**Kick-off: self-driving robot that cleans room air and disinfects floors**

We sell air-care equipment through dealers to clinics, care homes and schools. They want one machine that patrols waiting rooms and corridors by day, without an operator. Plan for 1,000 a year, at a works cost of at most 6,000 euro.

**Getting about**
- At most 600 wide, 620 long, 1,250 mm high and 55 kg. It must turn round in a 650 mm gap.
- 1.5 m/s on open floor; sills of 5 mm; ramps of 1:12, where it must also stay parked without power.
- It stops when its front or back touches something, and never drives down stairs.
- Staff must be able to wheel away a stopped or flat robot.

**Treatment**
- At least 300 m³/h of filtered air, with a second germ-reducing stage after the filter. Air leaving it: at most 0.05 ppm ozone.
- Floor: a strip at least 150 mm wide, with 99% fewer common bacteria after a one-minute stop. No liquids, and no exposure of bystanders.
- Air quality readable from 5 m.

**Use and abuse**
- Four hours on a charge; full again overnight, unattended.
- It must not fall over when pushed sideways at the top with 50 N. The top must also take 100 N downward, 165 mm from its centre, from someone leaning on it.
- Cleaners change the filter in two minutes without tools.
- Dry indoor use, IP20. It needs an emergency stop.

**Fixed interface**
Our charging dock gives 29 V and 5 A through two contacts, 112 and 138 mm above the floor. Its contact head can reach 50 mm past the robot's rearmost point.

Processes and suppliers are open. Please bring a layout with the load cases worked out, and say plainly where a target is missed.

The designer's answer:

## What the brief loads

- **Ramp:** 55 kg on 1:12 pulls back with 55 × 9.81 × 0.083 = 45 N.
- **Push:** a tall, narrow machine makes 50 N at the top the hardest case, so heavy things go low.
- **Air:** 300 m³/h is 0.083 m³/s.
- **Energy:** at a budget of 140 W, four hours take 560 Wh.

## Round base, air tower above

| Question | Chosen | Rejected | What settles it |
|---|---|---|---|
| Drive axle | Middle of the base | On the rear castor line, 137 mm back | Turning circle 2 × 276 = 552 mm, against 2 × (276 + 137) = 826 mm |
| Drive wheels | Sprung | Rigid | At a 1:12 ramp's foot the middle wheels must drop 5.7 mm to keep contact |
| Motors | In the wheel hubs | Geared motors inboard | Only 30 mm remains between battery and shaft ends |
| Filter | Cylinder 300 × 300 mm | Flat panel 300 × 380 mm | Face speed 0.29 against 0.73 m/s |
| Floor treatment | UV-C while standing | UV-C while driving | An 80 mm lit length passes in 53 ms at 1.5 m/s; a 30 s dose would need some 560 times the output |

The cost aim also favours hub motors, bought complete with tyre, encoder and brake. It leads to repeated pieces too: two equal castor bridges, shoulder covers, plasma hoods and bumpers.

## Grip, ramps and brakes

Each 160 mm wheel gives 3.2 N·m rated: 2 × 3.2 / 0.08 = 80 N, against 45 N of slope plus rolling drag. At 180 rpm it runs at 1.5 m/s.

Each wheel hangs on a milled carrier that slides on two 12 mm guides, 10 mm each way. Two springs press it down with about 20 N each (1.2 N/mm × 17 mm). With about 4 kg of wheel and carrier, a tyre bears some 80 N. At a friction of 0.7 both pass 112 N, so the tyres slip just before the motors' peak of 117 N.

The wheel stands 45 mm outboard of the guides. Bushes 66 mm apart take that moment: 80 × 45 / 66 = 55 N.

Spring-applied brakes of 2.5 N·m hold 62 N without power. A yellow button beside the emergency stop releases them straight from the battery, so staff can wheel away a stopped robot. Once the pack is flat, a small 24 V battery, fused at 1 A, feeds the button through a socket 40 mm to its side; it comes with each robot. Its plug opens a contact in the socket, which parts the flat pack.

## Keeping a 1,130 mm tower upright

The bottom plate is 5 mm steel, and the 7 kg battery lies between the wheels. Four castors carry the rest. Their wells and the drive wheels fill the base, so eight nylon feet, 8 mm off the floor, widen the support instead. Ramps set their height: at 6 mm the front ones would rub.

Plates on pillars and 20 mm profile posts form the frame; the covers carry no tower load. Inside the cap, a 4 mm plate reaches out to the lid's screws. Its front arms are 32 mm wide at the root: 100 N × 53 mm / (32 × 4² / 6) = 62 MPa, about a third of the alloy's yield.

## The air's way

Air enters 958 slots in the front and back of the tower's lower half, passes the filter inward and rises through a finger guard to a 250 mm backward-curved impeller. The motor gives 0.3 N·m at 1,800 rpm, or 57 W. I estimate 380 m³/h.

Vanes in the duct take out swirl. Two plasma tubes of 5 W are the second stage. Each lies in a closed hood whose only exit is an ozone catalyst 25 mm thick. At 300 m³/h the air crosses it at about 2.7 m/s, so it has only 9 ms there. This needs an early test.

For the filter change, a magnet-held door comes off and a lever turns 60°. Three ramps lower the filter by 12 mm, and it lifts out. A lift plate that cannot turn keeps the foam seals from being dragged.

## Floor light

Two LED bars shine through quartz windows, with rubber baffles ending 14 mm above the floor. An estimated 0.165 W over 164 cm² is 1 mW/cm², or 30 mJ/cm² in 30 s. If a wheel drops 7 to 9 mm, a switch cuts the light.

## Pieces and processes at 1,000 a year

| Pieces | Material | Process and what it asks |
|---|---|---|
| Bottom plate, castor bridges | Mild steel S235 | Laser cut, bridges bent; zinc plated |
| Deck, tower floor, bulkhead, top, cap and lift plates | Aluminium 5052-H32 | Laser cut; the deck's tabs bent; threads tapped in a jig |
| Wheel carriers | Aluminium 6061-T6 | Milled; bores and shaft seat in one set-up |
| Pillars, guides | Aluminium 6061-T6 | Turned |
| Posts | Aluminium 6063-T6 | Sawn profile, bore tapped |
| Battery tray, brackets | Galvanised steel | Laser cut and bent |
| Base covers | PC-ABS | Moulded; skirt and upper shell split front and rear, shoulder left and right |
| Tower shells, tray, neck, cap | ABS | Moulded; the tool forms the slots |
| Fan parts | ABS V0 | Moulded |
| Display band, grille, hoods | PC-ABS V0 | Moulded |
| Filter seat | Acetal | Moulded |
| Lenses, light guide, light cone | PC | Moulded |
| Impeller hub | Brass | Turned, keyway broached |
| Flat seals and pads | Foam, silicone | Die cut |

At this volume moulds pay: cutting 958 slots in each robot would not suit the cost aim.

## Bought parts, wiring and stopping

Bought: hub motors, castors, driver, computer, scanner, depth cameras, battery, filter and fan motor. The 25.6 V, 30 Ah pack holds 768 Wh. Two level brass strips, 100 mm long, forgive sideways error at the dock.

The stop button's two contacts hold two relays in series, which feed drives, UV, fan and plasma. Power and data pass the tower floor by couplers and climb two posts outside the filter. Motor leads have slack for the suspension.

## Building and servicing

Floor-side units, castors and battery tray go on the bottom plate, then wheels, guides, springs and deck. Electronics follow, then the tower from the bottom up. Battery, rear skirt and rear upper shell go on last, because they come off first. Two screws hold each of these two covers, and two the battery's retainer.

## Check against the brief

| Target | Verdict |
|---|---|
| Size; 650 mm turn | Met: 502 × 552 × 1,130 mm; 552 mm circle |
| 55 kg | To be tested: 46 kg estimated |
| 1.5 m/s | Met: 0.08 m × 18.85 rad/s |
| 5 mm sills | Clearance met: lowest parts at 8 mm. Climbing from rest to be tested: the two front castors need about 97 N at 46 kg, against 80 N rated and 112 N of grip |
| 1:12 ramp | Parking met: 62 against 45 N. Climbing to be tested: 80 N rated against 45 N plus drag. Clean entry not yet shown: at the front feet's leading edge, 88 mm ahead of the castors, the ramp is 7.3 mm up, and the 28 mm feet hang 8 mm up. The 0.7 mm left must be set against height tolerances and the castors' give before release. Feet 30 mm long would rub, though they would raise the 65 N of push below to about 68 N |
| Stop on touch | Missed: both ends have contact bumpers, but only 27 to 49 mm above the floor, so a table top can touch the tower unfelt; it needs contact sensing too. The flanks have none, and brakes alone need 1.0 m from full speed at 55 kg. A safety-rated scanner must therefore slow the robot for people, to a speed that the bumper's give can absorb; the controller must never let it reverse faster than that. The speed has to be worked out, on ramps too, and so has the scanner's room: safety-rated ones are larger than the 56 mm square one fitted |
| Stairs | To be tested: near stairs the controller holds the robot to 0.15 m/s, from which braking takes 10 mm. Head-on, the sensors lead the castors by 78 mm, but near 44° by only 27 mm of travel, which leaves 17 mm, or about 110 ms, to react. From 0.4 m/s braking would take 70 mm, too much at a slant. From an edge the controller backs the robot out along its own track before it turns, or a castor could swing over; it bars all other reversing there, as the back has no side sensors |
| Wheel away by hand | Stopped: met by the release button. Flat: to be met by the same button, from the pack while it keeps its reserve, and after that from the carried 24 V battery, which staff must keep charged; the two brakes draw 0.6 A. Without it they would stay shut, as they are closed in behind the hubs' bearings, out of a hand's reach |
| 300 m³/h; 0.05 ppm ozone | To be tested, as is the plasma's effect on germs. If ozone passes the limit, the catalyst must grow or the tubes' power fall |
| Floor strip | Width met: 190 mm window. No liquids. 99% to be tested; each stop treats only about 160 cm². Stray light through the 14 mm gap under the baffles is to be tested too |
| Readable at 5 m | To be tested: 30 mm digits span 21 arc minutes |
| Four hours | To be tested: at the budgeted 140 W, 80% of the charge lasts 614 / 140 = 4.4 h |
| Overnight charge | Met: 30 Ah / 5 A = 6 h switched off, or 9.4 h with computer and sensors drawing 1.8 A, plus taper |
| Dock | Met: strips at 112 and 138 mm, 34 mm inside the bumper's nose |
| 50 N push | To be tested: about 65 N sideways with an estimated centre of mass 334 mm up. Castors already lift at about 30 N |
| 100 N on top | Arms hold; the joint at the three central pillars is to be tested |
| Filter in two minutes | To be tested; no tools needed |
| IP20; emergency stop | IP20 to be tested; stop fitted |
| 6,000 euro | Not costed: parts, moulds and assembly must be priced before release |

The model that follows doesn't have the safety-rated scanner, the tower's contact sensing or the carried 24 V battery yet. Those hold up its release, as do the slowed speed, the front feet's ramp clearance and the costs, which are still to be worked out.

design.py (build123d, millimetres) builds the pieces and their assembly, and ends with product, the parts list, where each made piece names the folder of its shop programs. Its other words: bodies: what moves as one, the first standing still; joins: how the copies of a body hold; joints: a tree, each at 0 in the pose drawn; after: joints that move first; holds_by: the pair that keeps a setting, or hand, or load; loose: taken away before the rest moves; stops: copies that meet at the end of a range; followers: pushed along until they touch; rolls: how it runs on the floor; springs: their two ends; order: each copy with the way it comes from, and how far; show: about six seconds of the product at work; comes_out: pulls right out; along: threaded on before the wire is fixed; yearly: how many are made in a year; spec: the ratings, loads, sizes and flows of such a product; drives: what moves each axis; harnesses: wires and cables with their ends, holds and runs, cut to length. Part 1 of 4:

FILE: design.py
"""Self-driving air and floor disinfection robot. The front is -y, and the wheel axle lies along x."""
import functools
import math

from build123d import *


CUT, KEEP = Mode.SUBTRACT, Mode.INTERSECT
UP, DOWN, FRONT, BACK, LEFT, RIGHT = (0, 0, 1), (0, 0, -1), (0, -1, 0), (0, 1, 0), (-1, 0, 0), (1, 0, 0)


def polar(r, angle):
    """A place in plan; the angle runs from the front toward +x."""
    return r * math.sin(math.radians(angle)), -r * math.cos(math.radians(angle))


def pair(*places):
    return [(side * x, y) for x, y in places for side in (1, -1)]


def four(x, y):
    return pair((x, -y), (x, y))


def shifted(places, by):
    return [(x + by[0], y + by[1]) for x, y in places]


def turned(places):
    return [(-x, -y) for x, y in places]


def slope(angle):
    return math.tan(math.radians(angle))


# Mouldings and holes
WALL, SEAM, DRAFT, FAR = 3, 0.6, 1, 300
LUG_W, LUG_T, LUG_END, LUG_HEEL, LUG_NOSE = 12, 3, 5, 6, (2, 0.8)
TONGUE_W, TONGUE_END, SHELL_FLOAT, GROOVE_PLAY = 15, 9, 1, 0.3
M3, M4, M5, M6 = 3.4, 4.5, 5.5, 6.6  # clearance holes
M3_WIDE, M4_WIDE = 3.8, 4.8  # where a moulding's screws lie far apart
WASHER_T, SMALL_WASHER_T, HEAVY_WASHER_T, CHAMFER = 1.6, 0.8, 3, 0.5
SLEEVE_M3, SLEEVE_M4, SLEEVE_PLAY = 4.5, 7, 0.2  # spacer sleeves, where a screw would clamp rubber or a live joint plastic
PILOT_29, PILOT_39 = 2.3, 3.1  # for thread-forming screws

# Outer lines: radius, height, corner radius
SKIRT_LINE = ((227, 30), (243, 82, 40), (247.5, 204.4))
CHAMFER_LINE = ((255, 130), (233, 186))
UPPER_LINE = ((247.5, 205), (251, 287, 6), (229.5, 326))
COVER_LINE = ((229.2, 326.5), (221.8, 340, 5), (198, 345), (190, 345))
NECK_R, NECK_Z, TRAY_Z, TRAY_R, TRAY_RIM = 195, 345, 366, 218, 382
BODY_R, BODY_TAPER, BODY_WALL, BODY_TOP, DOOR_TOP = 232, 3, 3.6, 906, 709.5
BAND_CREASE, BAND_TOP, BAND_TOP_R = 982, 991, 191
GRILLE_LINE = ((183, BAND_TOP), (180, 1030, 9), (31, 1030))
CAP_Z, CAP_SEAM, HUB_Z = 1076, 1089, 1062
CAP_LINE = ((30, CAP_Z), (62, CAP_Z), (63, HUB_Z), (70, HUB_Z), (96, CAP_Z), (190, CAP_Z), (195, 1081), (195.2, CAP_SEAM))
LID_LINE = ((195.2, CAP_SEAM + 0.4), (195.1, CAP_SEAM + 3), (193, 1101, 6), (165, 1126, 10), (60, 1130, 1500), (0, 1130))
CONE_LINE = ((36, 1030), (50, 1050), (67.6, 1057), (68, HUB_Z))

# Base details
SLOT_FLOOR, SLOT_EDGE_R, SLOT_APEX_Y, SLOT_SWEEP = 176, 237, -141, 24
HATCH_W, HATCH_H, HATCH_R, HATCH_Z, HATCH_SCREW_X, HATCH_SEAT_Y = 130, 86, 9, 92, 58, -235
HATCH_PEGS = [(-HATCH_SCREW_X, HATCH_Z + rise) for rise in (0, 28)]
CAMERA_AT, CAMERA_TILT = (0, -224, 265), 25
CAMERA_W, CAMERA_H, CAMERA_D, CAMERA_PITCH, CAMERA_PORT = 138, 23, 24, 95, 18
RECESS_BACK, RECESS_HALF, RECESS_FLARE = 15, 77, 42
POD_X, POD_Y, POD_Z, POD_W, POD_H, POD_RISE = 91, -244, 211, 34, 10, 36
LENS_Z, LENS_HALF = (310, 333), 174
STRIP_R, STRIP_Z, STRIP_HALF = 206, (316, 326), 150
PANEL_Y, PANEL_W, PANEL_Z = 234, 124, (92, 190)
CONTACT_Z, CONTACT_L, CONTACT_H, CONTACT_T, CONTACT_PITCH, SWITCH_Z = (112, 138), 100, 12, 8, 70, 170
SONARS, SONAR_D, RECEIVER_AT, RECEIVER_D, SENSOR_DEPTH = pair((40, SWITCH_Z)), 16, (0, 153), 10, 16

# Intake slots, outlet slits, display
INTAKE_Z, INTAKE_PITCH, INTAKE_ROWS, INTAKE_STEP = 390, 19, 16, 3
INTAKE_W, INTAKE_H, OPEN_COLUMNS, ALL_COLUMNS, DIMPLE = 3.4, 8, 15, 29, 0.6
SLITS, SLIT_W, SLIT_Z, SLIT_RUN_OUT = 60, 5, 999, (1.4, 6)
SLIT_TIERS = ((102, 140, SLITS), (52, 96, SLITS // 2))
SLIT_INNER_R = 146
DIGIT_Z, DIGIT_PITCH, DIGIT_W, DIGIT_H, SEGMENT, SEGMENT_TIP = 957.5, 26, 17.5, 30, 2.8, 0.6
BAR_Z, BAR_X, BAR_PITCH, BAR_HEIGHTS = 920, 17, 8, (12, 14, 16, 17, 19)
GUIDE_Y, GUIDE_HALF, DISPLAY_Y, DISPLAY_Z = -188, 58, -180.4, 943
PIPE_PLAY, MASK_T, MASK_CELL = 0.25, 3, 3.5
CAP_GROOVE_R, CAP_GROOVE_DEPTH, CONE_RIBS = (96.5, 99.5), 0.7, 8
CAP_WINDOW_Y, CAP_CAMERA_AT = -158, (0, -155, 1084.5)
CAP_SCREWS = [polar(180, a) for a in (33, -33, 103, -103, 180)]
CAP_PORTS = (((105, -82), 6), ((-11, -134), 3))
CAP_BRACKET_SCREWS = pair((67, -110))

BOTTOM_Z, BOTTOM_T, BOTTOM_R = 36, 5, 224
DECK_Z, DECK_T, DECK_R = 205, 4, 242
FLOOR_Z, FLOOR_T, FLOOR_R = 338, 4, 197
BOTTOM_TOP, DECK_TOP, FLOOR_TOP = BOTTOM_Z + BOTTOM_T, DECK_Z + DECK_T, FLOOR_Z + FLOOR_T
WHEEL_X, WHEEL_R, WHEEL_W, RIM_R, SHAFT_D, SHAFT_FLATS, SHAFT_END_X = 185, 80, 45, 65, 15, 13, 120
WHEEL_BAY, SHAFT_SEAT = (159, 78), SHAFT_D + 0.1
SLIDE_X, SLIDE_Y, SLIDE_D, SLIDE_NECK, TRAVEL, BUFFER_T = 140, 40, 12, 16, 10, 3
PILOT_D, PILOT_L, PILOT_PLAY = 9, 3.5, 0.02
CARRIER_W, CARRIER_L, CARRIER_Z, CARRIER_H, CARRIER_NOTCH, CARRIER_STEP = 32, 108, 55, 80, 50, 4
CARRIER_TOP, CLAMP_Z, CLAMP_T, CLAMP_GAP = CARRIER_Z + CARRIER_H, WHEEL_R - SHAFT_FLATS / 2, 8, 0.5
CLAMP_SCREWS, CLAMP_THREAD, CLAMP_DRILL, CLAMP_ACCESS = four(8, 13), 16, 20, 11
BUSH_D, BUSH_OVERSIZE, BUSH_L, BUSH_FLANGE = 14, 0.06, 15, 1
SLIDE_L = CARRIER_TOP + BUSH_FLANGE + TRAVEL + BUFFER_T - BOTTOM_TOP
SPRING_D, SPRING_WIRE, SPRING_COILS, SPRING_FREE, SPRING_L = 25, 1.8, 7, 87, DECK_Z - CARRIER_TOP
CASTOR_X, CASTOR_Y, CASTOR_H, CASTOR_R, CASTOR_TRAIL, CASTOR_PLATE, CASTOR_T = 115, 137, 78, 30, 12, 60, 2.5  # their wheels swing just clear of the skirt
CASTOR_WELL, CASTOR_MOUTH = 92, 56
TIP_FEET, TIP_FOOT_D, TIP_FOOT_H = four(32, 209) + four(194, 87), 20, 28  # the front ones just clear the foot of a 1:12 ramp
CASTOR_HOLES = four(22, 22)
BRIDGE_Y, BRIDGE_T, BRIDGE_HALF, BRIDGE_LEG_HALF, BRIDGE_FOOT = 130, 5, 160, 50, 68
BRIDGE_TOP, BRIDGE_LEG, BRIDGE_FEET = CASTOR_H + BRIDGE_T, CASTOR_PLATE / 2 + 2 * BRIDGE_T, four(32, 59)
SLIDES, CASTORS = four(SLIDE_X, SLIDE_Y), four(CASTOR_X, CASTOR_Y)
PILLAR_D, PILLAR_THREAD, PILLAR_DRILL, TOMMY_D, TOMMY_FROM_TOP = 14, 16, 20, 4, 30
LOWER_PILLARS = pair((44, 20 - BRIDGE_Y), (152, BRIDGE_Y))
BRIDGE_PILLARS = shifted(LOWER_PILLARS[:2], (0, BRIDGE_Y)) + shifted(LOWER_PILLARS[2:], (0, -BRIDGE_Y))
UPPER_PILLARS = [polar(180, 30 + 60 * k) for k in range(6)]  # tower joint: six M6 on a 360 circle
SKIRT_LUGS, UPPER_LUGS = [(0, -210), *pair((178, -118))], pair((130, -177), (188, -130))
DECK_TABS = {"rear skirt": (135, 194, 188), "rear upper shell": (78, 226, 226)}  # a screw's place on each tab's face
TAB_W, TAB_END, TAB_BEND, TAB_RELIEF = 20, 8, 5, 5
EDGE_Z, EDGE_R, EDGE_ARC, EDGE_STUB, EDGE_PLUG = (26.5, 48.5), 276, 32, (9, 6.4), (88, -208, 44.6)
WING_TOP, WING_R, WING_ARC = 34, 231, (34, 70)
EDGE_STUDS, EDGE_STUD_D, EDGE_BARB_D = pair((72, EDGE_PLUG[2]), (116, EDGE_PLUG[2])), 4, 6
DOOR_WAY_ANGLE, DOOR_WAY_R, DOOR_WAY_W = -135, 235, 14
COVER_TABS = [polar(181, a) for a in (15, 57, 123, 165)]
BATTERY, BATTERY_Y, BATTERY_Z, BATTERY_SCREWS = (180, 160, 110), 20, 88, pair((84, -52), (84, 60))
BATTERY_TRAY_TOP, BATTERY_TRAY_X, BATTERY_TRAY_YS, BATTERY_PAD_T = 85, 72, (-58, 68), 4
BATTERY_LEG_W, CHEEK_RELIEF, CHEEK_H, BATTERY_PLAY = 26, 6, 30, 1
RETAINER_Y, RETAINER_W, RETAINER_Z, RETAINER_SCREWS = BATTERY_Y + BATTERY[1] / 2 + 0.7 * BATTERY_PAD_T, 96, (56, 140), pair((18, 65))
RETAINER_PAD, HOLD_DOWNS, HOLD_DOWN_D = (90, 44), shifted(four(55, 50), (0, BATTERY_Y)), 20
HOLD_DOWN_H = DECK_Z - BATTERY_Z - BATTERY[2] - BATTERY_PLAY
UV_Y, UV_L, UV_W, UV_LIGHT, UV_GLASS, UV_PLUG_X = 26, 240, 44, (190, 12), (200, 22, 2), 108
UV_SCREWS = four(102, 17) + four(34, 17)
BOARD_T, UV_PAD_T, GASKET_T, GASKET_SET, BAFFLE_T, BAFFLE_Z, FRAME_T, SPACER_H = 1.6, 0.5, 4, 2.5, 4, 14, 1.5, 8
UV_GASKET_Z = BOTTOM_Z - UV_PAD_T - BOARD_T - GASKET_SET
UV_FRAME_Z, UV_SLEEVE_L = UV_GASKET_Z - BAFFLE_T - FRAME_T, GASKET_SET + BAFFLE_T
CLIFFS, LIFT_SWITCHES, CLIFF_PITCH = pair((62, -203), (176, -94), (62, 203)), pair((SLIDE_X, -62)), 26
SCANNER_Y, SCANNER_Z, SCANNER_W, SCANNER_HOLES, SCANNER_FEET = -150, 143, 56, four(21.5, 21.5), pair((50, -152), (50, -130))
RANGER_SCREWS = pair((8, -208))
DRIVER, DRIVER_Y = (104, 84, 32), 190
DRIVER_SCREWS = pair((58, DRIVER_Y))
COMPUTER, COMPUTER_Y = (130, 80, 48), -22
COMPUTER_SCREWS = shifted(four(72, 28), (0, COMPUTER_Y))
BASE_BOARD, BASE_BOARD_Y, BASE_BOARD_HOLES = (190, 120), 85, four(90, 55) + [(0, -55), (0, 8), (-33, 50), *pair((90, 8))]
CAMERA_FEET = pair((45, -178))
GROMMET_HOLE, GROMMET_BORE = 24, 20
DECK_WAYS = dict(zip(("battery", "panel", "right motor", "left motor", "right", "left", "scanner"), [*pair((118, 150), (100, 190), (112, -66)), (0, -80)]))
COUPLERS, COUPLER_SIZE, COUPLER_Z = [(167, 20), (167, -20)], (14, 20), (330, 374)

POST, POST_THREAD, POST_BORE = 20, 18, 5
LOWER_POSTS, UPPER_POSTS = four(165, 55), [polar(185, 45 + 90 * k) for k in range(4)]
DOWEL_D, DOWEL_L, POST_DOWELS = 6, 12, [(x, y + math.copysign(9, y)) for x, y in LOWER_POSTS]
SHEET_T, TOWER_T, BULKHEAD_Z, BULKHEAD_R, TOP_Z, TOP_R = 2, DECK_T, 715, 206.8, 896, 199
BULKHEAD_TOP, TOP_TOP = BULKHEAD_Z + TOWER_T, TOP_Z + TOWER_T
TRAY_WELLS, TRAY_TOP = four(120, 120), TRAY_Z + WALL
FILTER_R, FILTER_BORE_R, FILTER_H, SEAL_W, SEAL_T, SEAL_SET = 150, 105, 300, 8, 6, 4.1
FILTER_Z = BULKHEAD_Z - SEAL_SET - FILTER_H
LIFT_Z, LIFT_PIN_D = FILTER_Z - SEAL_SET - SHEET_T, 14
LIFT_PINS = pair(polar(FILTER_R + LIFT_PIN_D / 2, 35))
SEAT_R, BEAD_H = 146, 0.6
SEAT_Z = LIFT_Z - BEAD_H
LEVER_ANGLE, LEVER_R, LEVER_W = -150, 182, 24
RAMP_R, RAMP_W, RAMP_TOP, RAMP_LEAD, RAMP_ARC, SHOE_ARC, SPIGOT_R = 125, 2.4, 388, 72, 80, 20, 30
BULKHEAD_LUGS, TOP_LUGS = {-1: pair((38, -190), (150, -124)), 1: pair((38, 190))}, pair((82, -172), (152, -116))
ANGLE_T, ANGLE_W, ANGLE_FOOT, ANGLE_RISE = 1.5, 20, 30, 21
SILL_Y, KEEPER_X, KEEPER_Y, MAGNET_D, MAGNET_T = 214, 166, 116, 8, 3
KEEPER_Z = BULKHEAD_Z - ANGLE_RISE
REED_AT, DUST_AT = (-183, 88), (0, -195)
MAGNETS = [(0, SILL_Y, INTAKE_Z), (KEEPER_X, KEEPER_Y, KEEPER_Z), (-KEEPER_X, KEEPER_Y, KEEPER_Z), (REED_AT[0], REED_AT[1] + 2, KEEPER_Z)]
SILL_SCREWS, KEEPER_SCREWS = [(0, SILL_Y - ANGLE_FOOT), (0, ANGLE_FOOT - SILL_Y)], pair((KEEPER_X, KEEPER_Y - ANGLE_FOOT))
REED_SCREWS = shifted([(0, -24), (0, -33)], REED_AT)
DUST_SCREWS = shifted(pair((24, 0)), DUST_AT)
INLET_R, INLET_FLANGE_R, INLET_TOP, INLET_SCREWS = 80, 122, 745, [polar(114, 45 + 90 * k) for k in range(4)]
GUARD_EYE, GUARD_SLOT, GUARD_BAR, GUARD_RINGS, GUARD_SPOKES = 15, 4.8, 2, 13, 8
BLADE_CENTRE, BLADE_R, BLADE_ARC, BLADE_T = (-52, 18), 111, (28, -16.5), (1.3, 3.7)
IMPELLER_R, BLADES, BLADE_Z, FAN_SHAFT_D, FAN_HUB_Z = 125, 7, (752, 817), 8, 804
FAN_HUB_D, FAN_HUB_L, FAN_HUB_GROOVE = 16, BLADE_Z[1] + WALL - FAN_HUB_Z, (14, 3)
KEY_W, KEY_L, KEY_SEAT, KEYWAY = 2, 10, 1.2, 1  # DIN 6885 for a shaft of 8
DUCT_R, DUCT_TOP_R, DUCT_SCREWS, VANES = 166, 163, [polar(175, 60 * k) for k in range(6)], 8
CUP_R, CUP_Z, MOTOR_R, MOTOR_H, MOTOR_PAD_T, MOTOR_PAD_SET = 54, 830, 46, 48, 3, 2
MOTOR_Z, MOTOR_SCREWS = CUP_Z + WALL + MOTOR_PAD_SET, [polar(34, 45 + 90 * k) for k in range(4)]
WINDOW_X, WINDOW_Y, WINDOW_R = 63, 87, 156
TUBE_X, TUBE_Z, TUBE_D, TUBE_HALF, HOLDER_Y, HOLDER_PITCH = 100, 922, 20, 100, 96, 36
TUBE_TABS, TUBE_TAB_X = (-83, -59), 16
HOLDER_SCREWS = [p for x, y in four(TUBE_X, HOLDER_Y) for p in shifted(pair((HOLDER_PITCH / 2, 0)), (x, y))]
SUPPLY_Y, SPEAKER_Y = -72, -130
SUPPLY_SCREWS, SPEAKER_SCREWS = [(0, SUPPLY_Y - 26), (0, SUPPLY_Y + 26)], pair((30, SPEAKER_Y))
BAND_PILLARS, CROWN_PILLARS = four(70, 137), [polar(22, 120 * k + 60) for k in range(3)]
DUCT_SEAL_W, DUCT_SEAL_T, DUCT_SEAL_SET, RIM_SEAL = 6, 4, 2.8, (6, 6)
HOOD_PLAN, HOOD_WALL, HOOD_MOUTH, HOOD_LEDGE = ((60, 106, 10), (129, 106, 10), (159, 40, 60)), 2.5, 0.8, 7
HOOD_Z, HOOD_TOP, HOOD_FEET = TOP_TOP + DUCT_SEAL_SET, 984, {(50, 0): RIGHT, (169, 0): LEFT, (96, 116): FRONT, (96, -116): BACK}
LEAD_WAYS, LEAD_HOLE, LEAD_D = pair(*[(y, TUBE_Z) for y in TUBE_TABS]), 9, 2
CATALYST_T, CATALYST_PLAY, CATALYST_INSET, CATALYST_CELL, CATALYST_TAPE = 25, 0.2, 3, 16, (3, 18)
CATALYST_Z, GRILLE_BOSS_D = BAND_TOP - WALL - CATALYST_PLAY - CATALYST_T, 19
AIR_BOARD, AIR_BOARD_Y, AIR_BOARD_HOLES = (110, 80), 100, four(50, 35)
DISPLAY_BOARD, DISPLAY_HOLES, DISPLAY_FEET = (130, 72), four(60, 20), pair((45, -160))
CROWN_BOARD_R, CROWN_BOARD_Z, CROWN_SCREWS = (31, 58), 1068, [polar(39, 120 * k + 60) for k in range(3)]
CAP_SEAT_Z, CAP_PLATE_Z, CAP_PLATE_SCREWS = CAP_Z + 4, CAP_Z + 6.5, [polar(72, 60 * k + 30) for k in range(6)]
CAP_PLATE_LINE = ((10, -70, 5), (10, -98, 5), (80, -98, 6), (86, -162, 8), (108, -157, 8), (118, -30, 60), (186, 28, 10), (180, 54, 10), (52, 74, 30), (16, 189, 10))
CAP_PLATE_TOP = CAP_PLATE_Z + TOWER_T
STOP_Z, STOP_FLAT, STOP_HOLE = 948, 2.5, 22.3  # IEC 60947-5-1 panel hole
RELEASE_AT, RELEASE_D = (20, 918), 12
TOWER_WAYS, MOTOR_WAY, RISER_D, CABLE_D = [*pair((179, 30)), (179, -30)], (0, 45), 7, 4


def body_r(z):
    return BODY_R - (z - INTAKE_Z) * slope(BODY_TAPER)


def facing(at, way, x_dir=None):
    """A plane at a place, with its normal along a way."""
    return Plane(origin=at, z_dir=way, x_dir=x_dir or (BACK if abs(tuple(way)[0]) > 0.9 else RIGHT))


def level(z):
    return Plane.XY.offset(z)


def upright(y):
    """The plane of x and z at that y; it faces the front."""
    return Plane.XZ.offset(-y)


CAMERA_PLANE = facing(CAMERA_AT, (0, -slope(CAMERA_TILT), 1))
CAP_CAMERA_PLANE = facing(CAP_CAMERA_AT, (0, -slope(CAMERA_TILT), -1), LEFT)
CAMERA_FACE = CAMERA_PLANE.offset(-WALL - 0.2)
STOP_PLANE = facing((0, body_r(STOP_Z) - STOP_FLAT, STOP_Z), (0, 1, slope(BODY_TAPER)))


# Features

def outline(points, plane=Plane.XY):
    """A closed sketch through points; a third number rounds that corner."""
    corners = []
    for k, point in enumerate(points):
        p = Vector(*point[:2])
        if len(point) < 3 or point[2] <= 0:
            corners.append([p])
            continue
        a, b = ((Vector(*q[:2]) - p).normalized() for q in (points[k - 1], points[(k + 1) % len(points)]))
        half = math.acos(a.dot(b)) / 2
        reach = point[2] / math.tan(half)
        corners.append([p + a * reach, p + (a + b).normalized() * (point[2] / math.sin(half) - point[2]), p + b * reach])
    edges = []
    for corner, following in zip(corners, corners[1:] + corners[:1]):
        if len(corner) == 3:
            edges.append(Edge.make_three_point_arc(*corner))
        edges.append(Edge.make_line(corner[-1], following[0]))
    return plane * Face(Wire(edges))


def rounded(w, h, r, plane=Plane.XY, at=(0, 0)):
    return outline([(at[0] + i * w / 2, at[1] + j * h / 2, r) for i, j in ((-1, -1), (1, -1), (1, 1), (-1, 1))], plane)


def inset(line, by, level_ends=False):
    """The line moved to its left; with level_ends, its ends keep their heights."""
    points = [Vector(*p[:2]) for p in line]
    ways = [(b - a).normalized() for a, b in zip(points, points[1:])]
    moved = []
    for k, p in enumerate(points):
        a, b = ways[max(k - 1, 0)], ways[min(k, len(ways) - 1)]
        q = p + Vector(-a.Y - b.Y, a.X + b.X) * (by / (1 + a.dot(b)))
        if level_ends and k in (0, len(ways)) and abs(a.Y) > 0.5:
            q += a * ((p.Y - q.Y) / a.Y)
        moved.append((q.X, q.Y, line[k][2] - by * math.copysign(1, a.cross(b).Z)) if len(line[k]) > 2 else (q.X, q.Y))
    return moved


def spin(points, mode=Mode.ADD):
    """Revolves a section of (radius, height) about z."""
    revolve(outline(points, Plane.XZ), Axis.Z, mode=mode)


def spin_solid(line, by=0, mode=Mode.ADD):
    line = inset(line, by, True)
    spin([(0, line[0][1]), *line, (0, line[-1][1])], mode)


def spin_wall(line, wall=WALL):
    spin([*line, *inset(line, wall, True)[::-1]])


def ring(r0, r1, z0, z1, mode=Mode.ADD):
    spin([(r0, z0), (r1, z0), (r1, z1), (r0, z1)], mode)


def rib_ring(r, width, root, tip):
    """A round rib with draft; width is at its root."""
    thin = width / 2 - abs(tip - root) * slope(0.6)
    spin([(r - width / 2, root), (r + width / 2, root), (r + thin, tip), (r - thin, tip)])


def block(xs, ys, zs, mode=Mode.ADD):
    """A box between limits; a single number stands for that much to each side."""
    spans = [sorted(s) if isinstance(s, (tuple, list)) else (-s, s) for s in (xs, ys, zs)]
    with Locations(tuple((a + b) / 2 for a, b in spans)):
        Box(*(b - a for a, b in spans), mode=mode)


def pins(places, d, plane, length, taper=0, mode=Mode.ADD):
    """Round bosses from a plane; they narrow by the taper on their way."""
    with BuildSketch(plane, mode=Mode.PRIVATE) as circles:
        with Locations(*places):
            Circle(d / 2)
    if not taper:
        extrude(circles.sketch, length, dir=plane.z_dir, mode=mode)
        return
    way = plane.z_dir * math.copysign(1, length)
    add([Solid.make_cone(d / 2, d / 2 - abs(length) * slope(taper), abs(length), Plane(f.center(), z_dir=way)) for f in circles.sketch.faces()], mode=mode)


def holes(places, d, plane, depth, taper=0):
    pins(places, d, plane, depth, taper, CUT)


def obround(w, h, plane, length, at=(0, 0), mode=Mode.ADD):
    with BuildSketch(plane, mode=Mode.PRIVATE) as slot:
        with Locations(at):
            SlotOverall(w, h)
    extrude(slot.sketch, length, dir=plane.z_dir, mode=mode)


def bent(path, t, plane, span, r=None):
    """Sheet bent at an inner radius r, or else of one thickness. The metal lies left of the path, and reaches across the span."""
    line, r = [path[0]], r or t
    for a, p, b in zip(path, path[1:], path[2:]):
        turns_left = (p[0] - a[0]) * (b[1] - p[1]) > (p[1] - a[1]) * (b[0] - p[0])
        line.append((*p, r + t if turns_left else r))
    line.append(path[-1])
    extrude(outline([*line, *inset(line, t)[::-1]], plane.offset(span[0])), span[1] - span[0], dir=plane.z_dir)


def lugs(places, seat, side, r, forked=True):
    """Lugs that reach in from a half shell's wall at radius r, on one side of a plate's face. They draw with the shell, a nose leads them onto the plate,
    and a fork takes a screw."""
    with BuildPart() as part:
        for x, y in places:
            way = math.copysign(1, y)
            tip, root, floor = y - way * LUG_END, y + way * 45, y + way * M4 / 2
            loft([rounded(LUG_W + 4 * grow, LUG_T + grow + sink, 0, upright(at), (x, seat + side * (LUG_T + grow - sink) / 2))
                  for at, grow, sink in ((tip, -0.1, -LUG_NOSE[1]), (tip + way * LUG_NOSE[0], -0.05, 0), (y + way * LUG_HEEL, 0.06, 0), (root, 0.55, 0.5))], ruled=True)
            if forked:
                extrude(outline([(x + M4 / 2 + 0.2, tip), (x + M4 / 2, floor, 2), (x - M4 / 2, floor, 2), (x - M4 / 2 - 0.2, tip)], level(seat)), side * 2 * LUG_T, dir=UP, mode=CUT)
        ring(0, r, seat - 8, seat + 8, KEEP)
    return part.part


def tab_screws(cover):
    """The plane that a rear cover's two screws bear on, and their places."""
    x, y, z = DECK_TABS[cover]
    return upright(y + WALL), pair((x, z))


def screw_wells(cover, line):
    """Sinks a rear cover's two wells down to the deck's tabs."""
    seat, places = tab_screws(cover)
    with BuildPart(mode=Mode.PRIVATE) as cups:
        pins(places, 13, seat.offset(WALL), -20, -DRAFT)
        spin_solid(line, 1, KEEP)
    add(cups.part)
    holes(places, 9, seat, -20, -DRAFT)
    holes(places, M5, seat, WALL)


def keep_half(side):
    block(FAR, (side * SEAM / 2, side * FAR), (0, 1200), KEEP)


# Base covers

@functools.cache
def scanner_slot(by=0):
    """The open wedge that the scanner sweeps, with the chamfer under it."""
    with BuildPart() as sill:
        spin_solid(CHAMFER_LINE, by)
        split(bisect_by=facing((0, -SLOT_EDGE_R, SLOT_FLOOR - by), (0, -slope(DRAFT), 1)), keep=Keep.BOTTOM)
    apex = SLOT_APEX_Y + by / math.cos(math.radians(SLOT_SWEEP))
    wing = apex + FAR * slope(SLOT_SWEEP)
    with BuildPart() as part:
        extrude(outline([(-FAR, -FAR), (FAR, -FAR), (FAR, wing), (0, apex), (-FAR, wing)], level(CHAMFER_LINE[0][1])), 100)
        add(sill.part, mode=CUT)
    return part.part


@functools.cache
def skirt_body(by=0, side=0):
    """The skirt as a solid, by so much under its skin: with the scanner slot in front (-1), or the charging panel behind (1)."""
    with BuildPart() as part:
        spin_solid(SKIRT_LINE, by)
        if side < 0:
            add(scanner_slot(by), mode=CUT)
        if side > 0:
            w, h, middle = PANEL_W + 2 * by, PANEL_Z[1] - PANEL_Z[0] + 2 * by, (0, sum(PANEL_Z) / 2)
            loft([rounded(w + 2 * grow, h + 2 * grow, 9 + by + grow, upright(PANEL_Y - by + 10 * grow), middle) for grow in (0, 2)], mode=CUT)
    return part.part


def hatch_patch(grow, outer, inner):
    """The hatch's outline, grown, between two depths under the skin."""
    with BuildPart() as part:
        extrude(rounded(HATCH_W + 2 * grow, HATCH_H + 2 * grow, max(HATCH_R + grow, 4), upright(0), (0, HATCH_Z)), FAR)
        add(skirt_body(outer), mode=KEEP)
        add(skirt_body(inner), mode=CUT)
    return part.part


def scanner_notch():
    half = SCANNER_W / 2 + 1
    with BuildPart() as part:
        extrude(outline([(-half, SCANNER_Y - half, half - 2), (half, SCANNER_Y - half, half - 2), (half + 2, -100), (-half - 2, -100)], level(SLOT_FLOOR - 10)), 50)
    return part.part


def edge_window(side):
    """Cuts the ways for a safety edge's socket and studs."""
    x, y, z = EDGE_PLUG
    extrude(rounded(EDGE_STUB[0] + 0.6, EDGE_STUB[1] + 0.6, 1, facing((-side * x, -side * y, z), (0, side, 0))), 15, mode=CUT)
    holes(EDGE_STUDS, EDGE_STUD_D + 0.2, upright(0), -side * FAR)


def make_front_skirt():
    screw, ledge_y = [(HATCH_SCREW_X, HATCH_Z)], HATCH_SEAT_Y + 2.5
    with BuildPart() as part:
        add(skirt_body(0, -1))
        add(skirt_body(WALL, -1), mode=CUT)
        keep_half(-1)
        add(scanner_notch(), mode=CUT)
        ring(0, SLOT_EDGE_R, DECK_Z - 4, DECK_Z, CUT)  # passes under the deck's screw heads
        add(hatch_patch(2.8, 1, WALL + 2))
        pins(screw, 8.5, upright(ledge_y - 1), -8, DRAFT)
        add(hatch_patch(0.8, -1, WALL), mode=CUT)
        add(hatch_patch(-14, -1, 8), mode=CUT)
        holes(screw, 9, upright(ledge_y), 5)
        holes(screw, 4, upright(ledge_y), -10)
        holes(HATCH_PEGS, 3.2, upright(-220), 30)
        edge_window(-1)
        add(lugs(SKIRT_LUGS, BOTTOM_Z, -1, SKIRT_LINE[0][0]))
    return part.part


def make_hatch():
    screw = [(HATCH_SCREW_X, HATCH_Z)]
    with BuildPart() as part:
        add(hatch_patch(0, 0, WALL))
        pins(screw, 8, upright(HATCH_SEAT_Y), -2.5)
        pins(HATCH_PEGS, 3, upright(HATCH_SEAT_Y - 0.5), -6, DRAFT)
        holes(screw, 7, upright(HATCH_SEAT_Y), 5)
        holes(screw, M3, upright(HATCH_SEAT_Y), -5)
    return part.part


def make_rear_skirt():
    """The battery's door: its lugs slide over and under the bottom plate, and two screws from behind hold it."""
    with BuildPart() as part:
        add(skirt_body(0, 1))
        add(skirt_body(WALL, 1), mode=CUT)
        keep_half(1)
        holes(pair(*[(CONTACT_PITCH / 2, z) for z in CONTACT_Z]), SLEEVE_M4 + SLEEVE_PLAY, upright(PANEL_Y), WALL)
        extrude(rounded(19.2, 12.9, 0, upright(PANEL_Y), (0, SWITCH_Z)), WALL, mode=CUT)  # rocker switch cut-out
        holes(SONARS, SONAR_D + 0.2, upright(PANEL_Y), WALL)
        holes([RECEIVER_AT], RECEIVER_D + 0.2, upright(PANEL_Y), WALL)
        edge_window(1)
        screw_wells("rear skirt", SKIRT_LINE)
        add(lugs(turned(SKIRT_LUGS), BOTTOM_Z - GROOVE_PLAY, -1, SKIRT_LINE[0][0], False))
        add(lugs(turned(SKIRT_LUGS), BOTTOM_TOP, 1, SKIRT_LINE[0][0] + 2.5, False))
    return part.part


def recess_bevel(by):
    """The facet under the camera recess; it dies out at both ends."""
    sections = []
    for angle, depth in ((-27, -1.5), (-21, 1.2), (-11, 2.6), (0, 3), (11, 2.6), (21, 1.2), (27, -1.5)):
        x, y = polar(1, angle)
        lip, r = CAMERA_AT[2] + (250 * y - CAMERA_AT[1]) * slope(CAMERA_TILT), 250 - depth - by
        sections.append(outline([(r + 4.5, lip - 36), (r + 12, lip - 36), (r + 12, lip + 6), (r - 0.75, lip + 6)], facing((0, 0, 0), (y, -x, 0), (x, y, 0))))
    with BuildPart() as part:
        loft(sections)
    return part.part


@functools.cache
def upper_body(by=0):
    """The front of the upper base as a solid, by so much under its skin: camera recess and the two sensor pods."""
    back, half, thin, run = RECESS_BACK + by, RECESS_HALF + by * 0.4, by * 2 / 3, 32
    mouth = half + 60 * slope(RECESS_FLARE)
    with BuildPart() as part:
        spin_solid(UPPER_LINE, by)
        extrude(outline([(-mouth, back - 60), (mouth, back - 60), (half, back, 14 + by), (-half, back, 14 + by)], CAMERA_PLANE.offset(-by)), 90, mode=CUT)
        add(recess_bevel(by), mode=CUT)
        for x in (POD_X, -POD_X):
            rise, w, h = run * slope(POD_RISE), POD_W - 2 * thin, POD_H - 2 * thin
            loft([rounded(w, h, 3.5 - thin, upright(POD_Y + thin), (x, POD_Z)),
                  rounded(w + 4, h + rise + 0.6, 3.5 - thin, upright(POD_Y + thin + run), (x, POD_Z + rise / 2 - 0.3))])
    return part.part


def lens_notch():
    with BuildPart() as part:
        spin([(0, LENS_Z[0] - 64), (239, LENS_Z[0]), (FAR, LENS_Z[0]), (FAR, LENS_Z[1]), (0, LENS_Z[1])])
        block(FAR, LENS_HALF, (LENS_Z[0] - 5, LENS_Z[1]), KEEP)
    return part.part


def make_front_upper_shell():
    with BuildPart() as part:
        add(upper_body())
        add(upper_body(WALL), mode=CUT)
        keep_half(-1)
        add(lens_notch(), mode=CUT)
        obround(CAMERA_W + 2, CAMERA_H + 2, CAMERA_PLANE, -WALL, mode=CUT)
        for x in (POD_X, -POD_X):
            obround(28, 4.8, upright(POD_Y), -WALL, (x, POD_Z), CUT)
        add(lugs(UPPER_LUGS, DECK_TOP, 1, UPPER_LINE[0][0] - 1))
    return part.part


def make_rear_upper_shell():
    """The door to fuses and driver: it stands on the deck, and two screws from behind hold it."""
    with BuildPart() as part:
        spin_wall(UPPER_LINE)
        keep_half(1)
        add(lens_notch(), mode=CUT)
        screw_wells("rear upper shell", UPPER_LINE)
        add(lugs(turned(UPPER_LUGS), DECK_TOP, 1, UPPER_LINE[0][0] - 1, False))
        extrude([rounded(3, 30, 1, upright(DECK_R - 15), (8 * k, 250)) for k in range(-8, 9)], -30, mode=CUT)  # computer vents
    return part.part


def make_shoulder_cover():
    with BuildPart() as carrier:
        rib_ring(STRIP_R - 0.8, 2, 341.5, STRIP_Z[0] - 2)
        block(FAR, STRIP_HALF, (0, 400), KEEP)
    with BuildPart() as part:
        spin_wall(COVER_LINE)
        add(lens_notch(), mode=CUT)
        add(carrier.part)
        block((SEAM / 2, FAR), FAR, (0, 400), KEEP)
        for x, y in COVER_TABS:
            extrude(rounded(22, 14, 3, facing((x, y, FLOOR_TOP), UP, (x, y, 0)), (4, 0)), WALL)
        holes(COVER_TABS, M4_WIDE, level(FLOOR_TOP), WALL)
    return part.part


def lens_line():
    (r0, z0), (r1, z1, _) = COVER_LINE[:2]
    return [(r0 + (r1 - r0) * (z - z0) / (z1 - z0), z) for z in (LENS_Z[0] + 0.3, LENS_Z[1] - 2.3, LENS_Z[1] - 0.3, LENS_Z[1] + 3)]


def make_shoulder_lens():
    foot, step, top, tip = lens_line()
    with BuildPart() as part:
        spin_wall([foot, top])
        spin_wall(inset([step, tip], WALL, True), 1.5)  # bonding flange
        block((0, FAR), LENS_HALF - 0.3, (0, 400), KEEP)
    return part.part


def make_neck():
    with BuildPart() as part:
        spin_wall([(NECK_R + 1, NECK_Z), (NECK_R, TRAY_Z)])
    return part.part


# Tower covers

def ramp(arc, root, above):
    """A curved rib that ends on the filter seat's helix; above is 1 where the helix is its top, -1 where it is its foot."""
    start, drop = -arc - 5, RAMP_LEAD / 360
    with BuildPart() as part:
        rib_ring(RAMP_R, RAMP_W, root, RAMP_TOP + 1 if above > 0 else RAMP_TOP - arc * drop - 1)
        extrude(outline([(0, 0), polar(FAR, 90 - arc), polar(FAR, 90)], level(TRAY_Z)), 60, dir=UP, mode=KEEP)
        path = Edge.make_helix(RAMP_LEAD, (arc + 10) * drop, RAMP_R, (0, 0, RAMP_TOP + start * drop)).rotate(Axis.Z, start)
        section = rounded(8, 24, 0, Plane.XZ, (RAMP_R, RAMP_TOP + start * drop + 12 * above)).rotate(Axis.Z, start)
        sweep(section, path, is_frenet=True, mode=CUT)
    return part.part


TRAY_LINE, LIFT_PIN_H = ((0, TRAY_Z), (TRAY_R, TRAY_Z, 5), (body_r(TRAY_RIM), TRAY_RIM)), 49


def make_filter_tray():
    lip, cam = body_r(TRAY_RIM + 3) - BODY_WALL - 0.3, ramp(RAMP_ARC, TRAY_TOP, 1)
    with BuildPart() as part:
        spin([(lip - 1.8, TRAY_RIM - 4), (lip + 0.1, TRAY_RIM - 3), (lip, TRAY_RIM + 3), (lip - 1.6, TRAY_RIM + 3)])
        block(9, FAR, (TRAY_RIM, TRAY_RIM + 5), CUT)
        spin_wall(TRAY_LINE)
        rib_ring(NECK_R - WALL - 1.9, 1.8, TRAY_Z, TRAY_Z - 3)
        rib_ring(RAMP_R, 2.2, TRAY_Z, FLOOR_TOP)  # stands the ramps on the tower floor
        rib_ring(SPIGOT_R - 1, 2, TRAY_TOP, RAMP_TOP)
        pins(LIFT_PINS, LIFT_PIN_D, level(TRAY_TOP), LIFT_PIN_H, 0.6)  # they guide the lift plate, and the filter is pushed in against them
        holes(LIFT_PINS, LIFT_PIN_D - 4, level(TRAY_Z), WALL + LIFT_PIN_H, 0.6)
        with PolarLocations(0, 3):
            add(cam)
        for angle, side in ((LEVER_ANGLE, 1), (LEVER_ANGLE + SHOE_ARC - RAMP_ARC, -1)):  # lever stops
            x, y = polar(LEVER_R, angle)
            extrude(rounded(2.4, 24, 0, facing((x, y, TRAY_TOP), UP, (x, y, 0)), (0, side * (LEVER_W / 2 + 11.7))), 19, taper=0.6)
        pins(TRAY_WELLS, 19, level(TRAY_Z), FLOOR_TOP - TRAY_Z, 2)
        holes(TRAY_WELLS, 14.5, level(TRAY_TOP), FLOOR_TOP - TRAY_Z, 2)
        holes(TRAY_WELLS, M5, level(FLOOR_TOP), WALL)
        pins(SILL_SCREWS, 8, level(TRAY_Z), -8, DRAFT)
        holes(SILL_SCREWS, PILOT_39, level(TRAY_TOP), -9)
        holes(UPPER_PILLARS, 13, level(TRAY_Z), WALL)  # the tower joint's screws come out through these
        holes(both(COVER_TABS), 10, level(TRAY_Z), WALL)  # and the shoulder covers' through these
        extrude([rounded(POST + 1, POST + 1, 1, level(TRAY_Z), p) for p in LOWER_POSTS], WALL, mode=CUT)
        extrude([rounded(COUPLER_SIZE[0] + 2, COUPLER_SIZE[1] + 2, 1, level(TRAY_Z), p) for p in COUPLERS], WALL, mode=CUT)
    return part.part


def intake_cutters(side):
    """Open slots along the shell's draw in the middle columns, and blind dimples along the slides' draw in the outer ones."""
    cutters = []
    for column in range(-ALL_COLUMNS, ALL_COLUMNS + 1):
        angle, odd = column * INTAKE_STEP + (180 if side > 0 else 0), column % 2
        x, y = polar(1, angle)
        for row in range(INTAKE_ROWS - odd):
            z = INTAKE_Z + (row + odd / 2) * INTAKE_PITCH
            middle = abs(column) <= OPEN_COLUMNS
            depth = BODY_WALL + 0.5 if middle and (column, row) != (0, 0) else DIMPLE
            normal, draw = Vector(x, y, slope(BODY_TAPER)).normalized(), Vector(0, side, 0) if middle else Vector(math.copysign(1, x), 0, 0)
            draw /= draw.dot(normal)
            floor = facing(Vector(x * body_r(z), y * body_r(z), z) - draw * depth, normal, (-y, x, 0))
            reach = draw * (depth + 0.5)
            flare = 2 * reach.length * draw.length * slope(DRAFT)
            mouth = Wire.make_rect(INTAKE_W + flare, INTAKE_H + flare, floor).translate(reach)
            cutters.append(Solid.make_loft([Wire.make_rect(INTAKE_W, INTAKE_H, floor), mouth], ruled=True))
    return cutters


def body_line(z0, z1):
    return (body_r(z0), z0), (body_r(z1), z1)


def body_lugs(side):
    """A shell hangs from the top plate. Its tongues under the bulkhead slide on sleeves, and so take up what the posts' lengths stray."""
    middle = BULKHEAD_Z - SHELL_FLOAT - LUG_T / 2
    with BuildPart(mode=Mode.PRIVATE) as tongues:
        for x, y in BULKHEAD_LUGS[side]:
            loft([rounded(TONGUE_W + grow, LUG_T + grow, 0, upright(y + side * reach), (x, middle)) for reach, grow in ((-TONGUE_END, -0.6), (45, 0.6))], ruled=True)
        ring(0, body_r(BULKHEAD_Z) - 1.5, middle - LUG_T, middle + LUG_T, KEEP)
    add(tongues.part)
    add(lugs(turned(TOP_LUGS) if side > 0 else TOP_LUGS, TOP_TOP, 1, body_r(TOP_TOP) - 1.5))


def tongue_holes(side):
    holes(BULKHEAD_LUGS[side], SLEEVE_M4 + SLEEVE_PLAY, level(BULKHEAD_Z), -2 * LUG_T)


def plain_front_shell():
    with BuildPart() as part:
        spin_wall(body_line(TRAY_RIM + SHELL_FLOAT, BODY_TOP - 0.4), BODY_WALL)
        keep_half(-1)
        body_lugs(-1)
        pins([(0, INTAKE_Z)], 8, upright(-SILL_Y), BODY_R - 2 - SILL_Y, -DRAFT)
        holes([(0, INTAKE_Z)], PILOT_39, upright(-SILL_Y), 13)
    return part.part


def make_front_shell():
    with BuildPart() as part:
        add(plain_front_shell())
        tongue_holes(-1)
        add(intake_cutters(-1), mode=CUT)
    return part.part


def plain_filter_door():
    with BuildPart() as part:
        for x, y, z in MAGNETS:
            pins([(x, z)], MAGNET_D + 2.6, upright(y), -45, -0.6)
            holes([(x, z)], MAGNET_D + 0.1, upright(y), -MAGNET_T)
            holes([(x, z)], MAGNET_D - 0.6, upright(y), -45, 0.6)
        spin_solid(body_line(TRAY_RIM, BODY_TOP), BODY_WALL / 2, KEEP)
        spin_wall(body_line(TRAY_RIM + 0.2, DOOR_TOP), BODY_WALL)
        keep_half(1)
        for x in (90, -90):
            obround(36, 10, upright(0), -FAR, (x, KEEPER_Z), CUT)  # finger grips
    return part.part


def make_filter_door():
    with BuildPart() as part:
        add(plain_filter_door())
        add(intake_cutters(1), mode=CUT)
    return part.part


def make_rear_shell(drilled=True):
    with BuildPart() as part:
        spin_wall(body_line(DOOR_TOP + 1, BODY_TOP - 0.4))
        keep_half(1)
        body_lugs(1)
        if drilled:
            tongue_holes(1)
    return part.part


def display_windows():
    """Each lit window as its middle and its outline about that: four digits, two points, ten bars, four fan blades."""
    def segment(length, lying, out=0):
        """The tips of the outer segments lie toward the digit's outside."""
        a, b, tip = length / 2, SEGMENT / 2, out * SEGMENT_TIP
        end, low, high = a - b + max(b + tip, b - tip), a - b + max(-2 * tip, 0), a - b + max(2 * tip, 0)
        points = [(-end, tip), (-low, -b), (low, -b), (end, tip), (high, b), (-high, b)]
        return points if lying else [(v, -u) for u, v in points]

    def bar(w, h):
        return [(-w / 2, -h / 2), (w / 2, -h / 2), (w / 2, h / 2), (-w / 2, h / 2)]

    windows = []
    for digit in range(4):
        x = (digit - 1.5) * DIGIT_PITCH
        windows += [((x, DIGIT_Z + k * DIGIT_H / 2), segment(DIGIT_W - 2.4, True, k)) for k in (1, 0, -1)]
        windows += [(p, segment(DIGIT_H / 2 - 2.4, False, math.copysign(1, p[0] - x))) for p in shifted(four(DIGIT_W / 2, DIGIT_H / 4), (x, DIGIT_Z))]
    windows += [(p, bar(2, 2)) for p in pair((DIGIT_PITCH, DIGIT_Z - DIGIT_H / 2 - 2))]
    windows += [((side * (BAR_X + k * BAR_PITCH), BAR_Z), bar(3, h)) for side in (-1, 1) for k, h in enumerate(BAR_HEIGHTS)]
    middle, blade = (-1.5, 5.5), [(0.8, -4.2), (2.4, 0), (1.8, 4.8), (-1.4, 3), (-2.4, 0), (-1.4, -2.8)]
    for _ in range(4):
        windows.append(((middle[0], BAR_Z + middle[1]), blade))
        middle, blade = (-middle[1], middle[0]), [(-v, u) for u, v in blade]
    return windows


BAND_LINE = ((body_r(BODY_TOP), BODY_TOP), (body_r(BAND_CREASE), BAND_CREASE, 5), (BAND_TOP_R, BAND_TOP, 5), (0, BAND_TOP))


def band_body(by=0):
    with BuildPart() as part:
        spin([(0, BODY_TOP), *inset(BAND_LINE, by, True)])
        split(bisect_by=STOP_PLANE.offset(-by), keep=Keep.BOTTOM)  # flat for the stop button
    return part.part


def make_display_band():
    """Its roof covers the electronics, and keeps the two catalysts in their hoods."""
    with BuildPart() as part:
        add(band_body())
        add(band_body(WALL), mode=CUT)
        extrude([Rot(0, 0, turn) * hood_section(-HOOD_LEDGE, BAND_TOP) for turn in (0, 180)], WALL, dir=DOWN, mode=CUT)
        extrude([rounded(4, 30, 1.5, level(BAND_TOP), (8 * k, SPEAKER_Y)) for k in range(-2, 3)], -WALL, mode=CUT)  # speaker slots
        holes([(0, 0)], 2 * GRILLE_LINE[-1][0], level(BAND_TOP), -WALL)
        holes(BAND_PILLARS, M6, level(BAND_TOP), -WALL)
        holes([(0, STOP_Z)], STOP_HOLE, upright(180), -40)
        holes(pair(RELEASE_AT), RELEASE_D + 0.4, upright(180), -40)  # release button, and the socket for a carried battery
        extrude([outline(shifted(shape, at), upright(GUIDE_Y)) for at, shape in display_windows()], 25, dir=FRONT, mode=CUT)
    return part.part


def make_light_guide():
    """Clear light pipes with frosted ends on one plate. Two rails stop on the band's wall and take the glue."""
    pipes = [shifted(inset([shape[-1], *shape, shape[0]], PIPE_PLAY)[1:-1], at) for at, shape in display_windows()]
    with BuildPart() as part:
        extrude([rounded(1.8, DISPLAY_BOARD[1] - 10, 0, upright(GUIDE_Y), at) for at in pair((GUIDE_HALF - 2, DISPLAY_Z))], 10, taper=0.6)
        add(band_body(WALL), mode=KEEP)
        extrude(rounded(2 * GUIDE_HALF, DISPLAY_BOARD[1] - 2, 3, upright(GUIDE_Y), (0, DISPLAY_Z)), -2)
        extrude([outline(pipe, upright(GUIDE_Y)) for pipe in pipes], 18, taper=0.6)
        add(band_body(), mode=KEEP)
    return part.part


def make_display_mask():
    """A black cell round each LED, so that it lights its own pipe only."""
    with BuildPart() as part:
        with BuildSketch(level(BOARD_T)):
            RectangleRounded(2 * GUIDE_HALF - 6, DISPLAY_BOARD[1], BOARD_CORNER)
            pierce({MASK_CELL: [(x, z - DISPLAY_Z) for (x, z), _ in display_windows()]})
        extrude(amount=MASK_T)
    return part.part


def make_outlet_grille():
    (foot_r, foot), (top_r, top, _), (sunk, drop) = *GRILLE_LINE[:2], SLIT_RUN_OUT
    flare, sill = (top + 1 - SLIT_Z) * slope(0.6), foot_r + (top_r - foot_r) * (SLIT_Z - foot) / (top - foot)
    with BuildPart() as slit:
        extrude(outline([(flare - SLIT_W / 2, SLIT_Z), (SLIT_W / 2 - flare, SLIT_Z), (SLIT_W / 2, top + 1), (-SLIT_W / 2, top + 1)], upright(-SLIT_INNER_R)), 45)
        extrude(outline([(sunk - sill, SLIT_Z), (-sill - 0.6, SLIT_Z - drop), (-sill - 0.6, SLIT_Z)], Plane.YZ), SLIT_W / 2 - flare, both=True)  # its foot runs out in the wall
    with BuildPart() as part:
        spin_wall(GRILLE_LINE)
        with PolarLocations(0, SLITS):
            add(slit.part, mode=CUT)
        with BuildSketch(level(top)):
            for r0, r1, count in SLIT_TIERS:
                with PolarLocations((r0 + r1) / 2, count):
                    SlotOverall(r1 - r0, SLIT_W)
        extrude(amount=-WALL, mode=CUT)
        rib_ring(CONE_LINE[0][0] - 4, 1.6, top, top + 2)
        pins(BAND_PILLARS, GRILLE_BOSS_D, level(top), BAND_TOP - top, 1.5)
        holes(BAND_PILLARS, 14.5, level(top), BAND_TOP + WALL - top, 1.5)
        holes(BAND_PILLARS, M6, level(BAND_TOP), WALL)
    return part.part

def make_light_cone():
    (r0, z0), (r1, z1) = CONE_LINE[1:3]
    with BuildPart() as rib:
        extrude(outline([(r0 + 1, z0 + 1), (r0 + 1, z0 - 0.6), (r1 - 0.5, z1 - 1.7), (r1 - 0.5, z1 + 0.5)], Plane.YZ), 0.8, both=True)
    with BuildPart() as part:
        spin_wall(CONE_LINE, 2.4)
        with PolarLocations(0, CONE_RIBS):
            add(rib.part)
        rib_ring(61.8, 1.8, HUB_Z - 6, HUB_Z + 2)  # spigot
    return part.part


def make_cap_base():
    inner, outer = CAP_GROOVE_R
    with BuildPart() as part:
        pins(CAP_PLATE_SCREWS, 8.4, level(HUB_Z), CAP_PLATE_Z - HUB_Z, DRAFT)
        spin([*inset(CAP_LINE, 1)[1:5], (96, CAP_SEAM), (61, CAP_SEAM)], KEEP)
        spin_wall(CAP_LINE)
        spin([(inner, CAP_Z), (outer, CAP_Z), (outer - 0.3, CAP_Z + CAP_GROOVE_DEPTH), (inner + 0.3, CAP_Z + CAP_GROOVE_DEPTH)], CUT)
        holes(CAP_PLATE_SCREWS, PILOT_39, level(CAP_PLATE_Z), -11)
        holes(CAP_PLATE_SCREWS, PILOT_39, level(CAP_PLATE_Z - 11), -3.5, DRAFT)
        obround(CAMERA_W + 4, CAMERA_H + 5, level(CAP_Z), WALL, (0, CAP_WINDOW_Y), CUT)
        sunk = CAP_SCREWS + CAP_BRACKET_SCREWS
        pins(sunk, 11.5, level(CAP_Z + WALL), CAP_PLATE_Z - CAP_Z - WALL, DRAFT)
        holes(sunk, 7, level(CAP_Z), CAP_SEAT_Z - CAP_Z, DRAFT)
        holes(CAP_SCREWS, M3_WIDE, level(CAP_Z), 10)
        holes(CAP_BRACKET_SCREWS, M3, level(CAP_Z), 10)
        for place, d in CAP_PORTS:
            holes([place], d, level(CAP_Z), WALL)
        pins(CROWN_SCREWS, 6.5, level(CAP_Z), CROWN_BOARD_Z - CAP_Z, DRAFT)
        holes(CROWN_SCREWS, PILOT_29, level(CROWN_BOARD_Z), 9)
    return part.part


def make_cap_lid():
    with BuildPart() as part:
        pins(CAP_SCREWS, 7.6, level(CAP_PLATE_TOP), 40, -0.6)
        spin([(0, CAP_PLATE_TOP), (190, CAP_PLATE_TOP), *inset(LID_LINE, 1, True)], KEEP)
        spin_wall(LID_LINE)
        holes(CAP_SCREWS, 4, level(CAP_PLATE_TOP), 5)
        holes(CAP_SCREWS, 4, level(CAP_PLATE_TOP + 5), 17, 0.6)
    return part.part


# Chassis

def bridged(places):
    """Places on a castor bridge, as they lie on the front and the rear one."""
    return shifted(places, (0, -BRIDGE_Y)) + shifted(places, (0, BRIDGE_Y))


def both(places):
    return places + turned(places)


UV_PLACES, UV_PLUGS, UV_PLUG_HOLE = both(shifted(UV_SCREWS, (0, -UV_Y))), both([(UV_PLUG_X, -UV_Y)]), 16
CLIFF_SCREWS = [p for cliff in CLIFFS + LIFT_SWITCHES for p in shifted(pair((CLIFF_PITCH / 2, 0)), cliff)]
CLAMP_PLACES, HOOD_SCREWS = both(shifted(CLAMP_SCREWS, (SLIDE_X, 0))), both(list(HOOD_FEET))
RANGER_PLACES = shifted(RANGER_SCREWS, (POD_X, 0)) + shifted(RANGER_SCREWS, (-POD_X, 0))
BOTTOM_TAPS = {6: TIP_FEET, 5: bridged(BRIDGE_FEET) + BATTERY_SCREWS, 4: SKIRT_LUGS, 3: UV_PLACES + CLIFF_SCREWS}
BRIDGE_PADS = shifted(CASTORS[:2], (0, BRIDGE_Y))
BRIDGE_TAPS = {5: [p for pad in BRIDGE_PADS for p in shifted(CASTOR_HOLES, pad)], 4: shifted(SCANNER_FEET, (0, BRIDGE_Y))}
DECK_TAPS = {4: COMPUTER_SCREWS + CAMERA_FEET + DRIVER_SCREWS + UPPER_LUGS, 3: shifted(BASE_BOARD_HOLES, (0, BASE_BOARD_Y)) + RANGER_PLACES}
FLOOR_TAPS = {5: TRAY_WELLS, 4: both(COVER_TABS)}
BULKHEAD_TAPS = {4: BULKHEAD_LUGS[-1] + BULKHEAD_LUGS[1] + INLET_SCREWS + DUCT_SCREWS + KEEPER_SCREWS, 3: REED_SCREWS + DUST_SCREWS}
TOP_TAPS = {4: both(TOP_LUGS) + HOLDER_SCREWS + HOOD_SCREWS + SUPPLY_SCREWS + SPEAKER_SCREWS + DISPLAY_FEET, 3: shifted(AIR_BOARD_HOLES, (0, AIR_BOARD_Y))}


def pierce(sizes):
    """Holes in the open sketch: the places for each diameter."""
    for d, places in sizes.items():
        with Locations(*places):
            Circle(d / 2, mode=CUT)


def relieve(places):
    """Notches in the open sketch's edge for the drafted roots of the shells' lugs."""
    with Locations(*[(x, y + math.copysign(LUG_HEEL + 30, y)) for x, y in places]):
        Rectangle(LUG_W + 3, 60, mode=CUT)


def make_bottom_plate():
    """The screws of the wheels' shaft clamps come out through it."""
    with BuildPart() as part:
        with BuildSketch(level(BOTTOM_Z)):
            Circle(BOTTOM_R)
            with Locations(*pair((WHEEL_BAY[0] + 50, 0))):
                RectangleRounded(100, 2 * WHEEL_BAY[1], 5, mode=CUT)
            with Locations(*CLIFFS):
                RectangleRounded(15, 9, 2, mode=CUT)
            for x, y in CASTORS:
                with Locations(Location((x, y), math.degrees(math.atan2(y, x)))):
                    Rectangle(CASTOR_WELL, CASTOR_MOUTH, align=(Align.MIN, Align.CENTER), mode=CUT)
            pierce({CASTOR_WELL: CASTORS, UV_PLUG_HOLE: UV_PLUGS, CLAMP_ACCESS: CLAMP_PLACES, PILOT_D: SLIDES, **BOTTOM_TAPS})
            relieve(both(SKIRT_LUGS))
        extrude(amount=BOTTOM_T)
    return part.part


def make_deck():
    tabs = [(side * x, y, z, y - DECK_T - TAB_BEND - TAB_RELIEF) for x, y, z in DECK_TABS.values() for side in (1, -1)]
    with BuildPart() as part:
        with BuildSketch(level(DECK_Z)):
            Circle(DECK_R)
            pierce({GROMMET_HOLE: DECK_WAYS.values(), PILOT_D: SLIDES, M6: LOWER_PILLARS + UPPER_PILLARS, **DECK_TAPS})
            relieve(both(UPPER_LUGS))
            with Locations(*[(x, root + 30) for x, _, _, root in tabs]):
                RectangleRounded(TAB_W + 2 * TAB_RELIEF, 60, 2, mode=CUT)
            with Locations(*shifted([polar(DOOR_WAY_R, DOOR_WAY_ANGLE)], (0, 30 - DOOR_WAY_W))):  # open to the back, so that the rear skirt takes its harness with it
                RectangleRounded(DOOR_WAY_W, 60, 6, mode=CUT)
        extrude(amount=DECK_T)
        for x, y, z, root in tabs:
            corner, end = (y, z + TAB_END) if z > DECK_Z else (y - DECK_T, z - TAB_END)
            bent([(root, DECK_Z), (corner, DECK_Z), (corner, end)], DECK_T, Plane.YZ, (x - TAB_W / 2, x + TAB_W / 2), TAB_BEND)
            holes([(x, z)], 4, upright(y), DECK_T)
    return part.part


def make_tower_floor():
    with BuildPart() as part:
        with BuildSketch(level(FLOOR_Z)):
            Circle(FLOOR_R)
            with Locations(*COUPLERS):
                RectangleRounded(COUPLER_SIZE[0] + 0.3, COUPLER_SIZE[1] + 0.3, 0.5, mode=CUT)
            pierce({240: [(0, 0)], M6: UPPER_PILLARS + LOWER_POSTS, DOWEL_D: POST_DOWELS, **FLOOR_TAPS})
        extrude(amount=FLOOR_T)
    return part.part


def make_castor_bridge():
    leg = BRIDGE_LEG - BRIDGE_T
    with BuildPart() as part:
        bent([(-BRIDGE_FOOT, BOTTOM_TOP), (-leg, BOTTOM_TOP), (-leg, CASTOR_H), (leg, CASTOR_H), (leg, BOTTOM_TOP), (BRIDGE_FOOT, BOTTOM_TOP)],
             BRIDGE_T, Plane.YZ, (-BRIDGE_LEG_HALF, BRIDGE_LEG_HALF))
        extrude(rounded(2 * BRIDGE_HALF, CASTOR_PLATE, 8, level(CASTOR_H)), BRIDGE_T)
        extrude([rounded(CASTOR_PLATE, CASTOR_PLATE, 4, level(CASTOR_H), pad) for pad in BRIDGE_PADS], BRIDGE_T)
        holes(BRIDGE_FEET, M5, level(BOTTOM_TOP), BRIDGE_T)
        holes(RETAINER_SCREWS, 5, upright(-leg), BRIDGE_T)
        for d, places in {M6: BRIDGE_PILLARS, **BRIDGE_TAPS}.items():
            holes(places, d, level(CASTOR_H), BRIDGE_T)
    return part.part
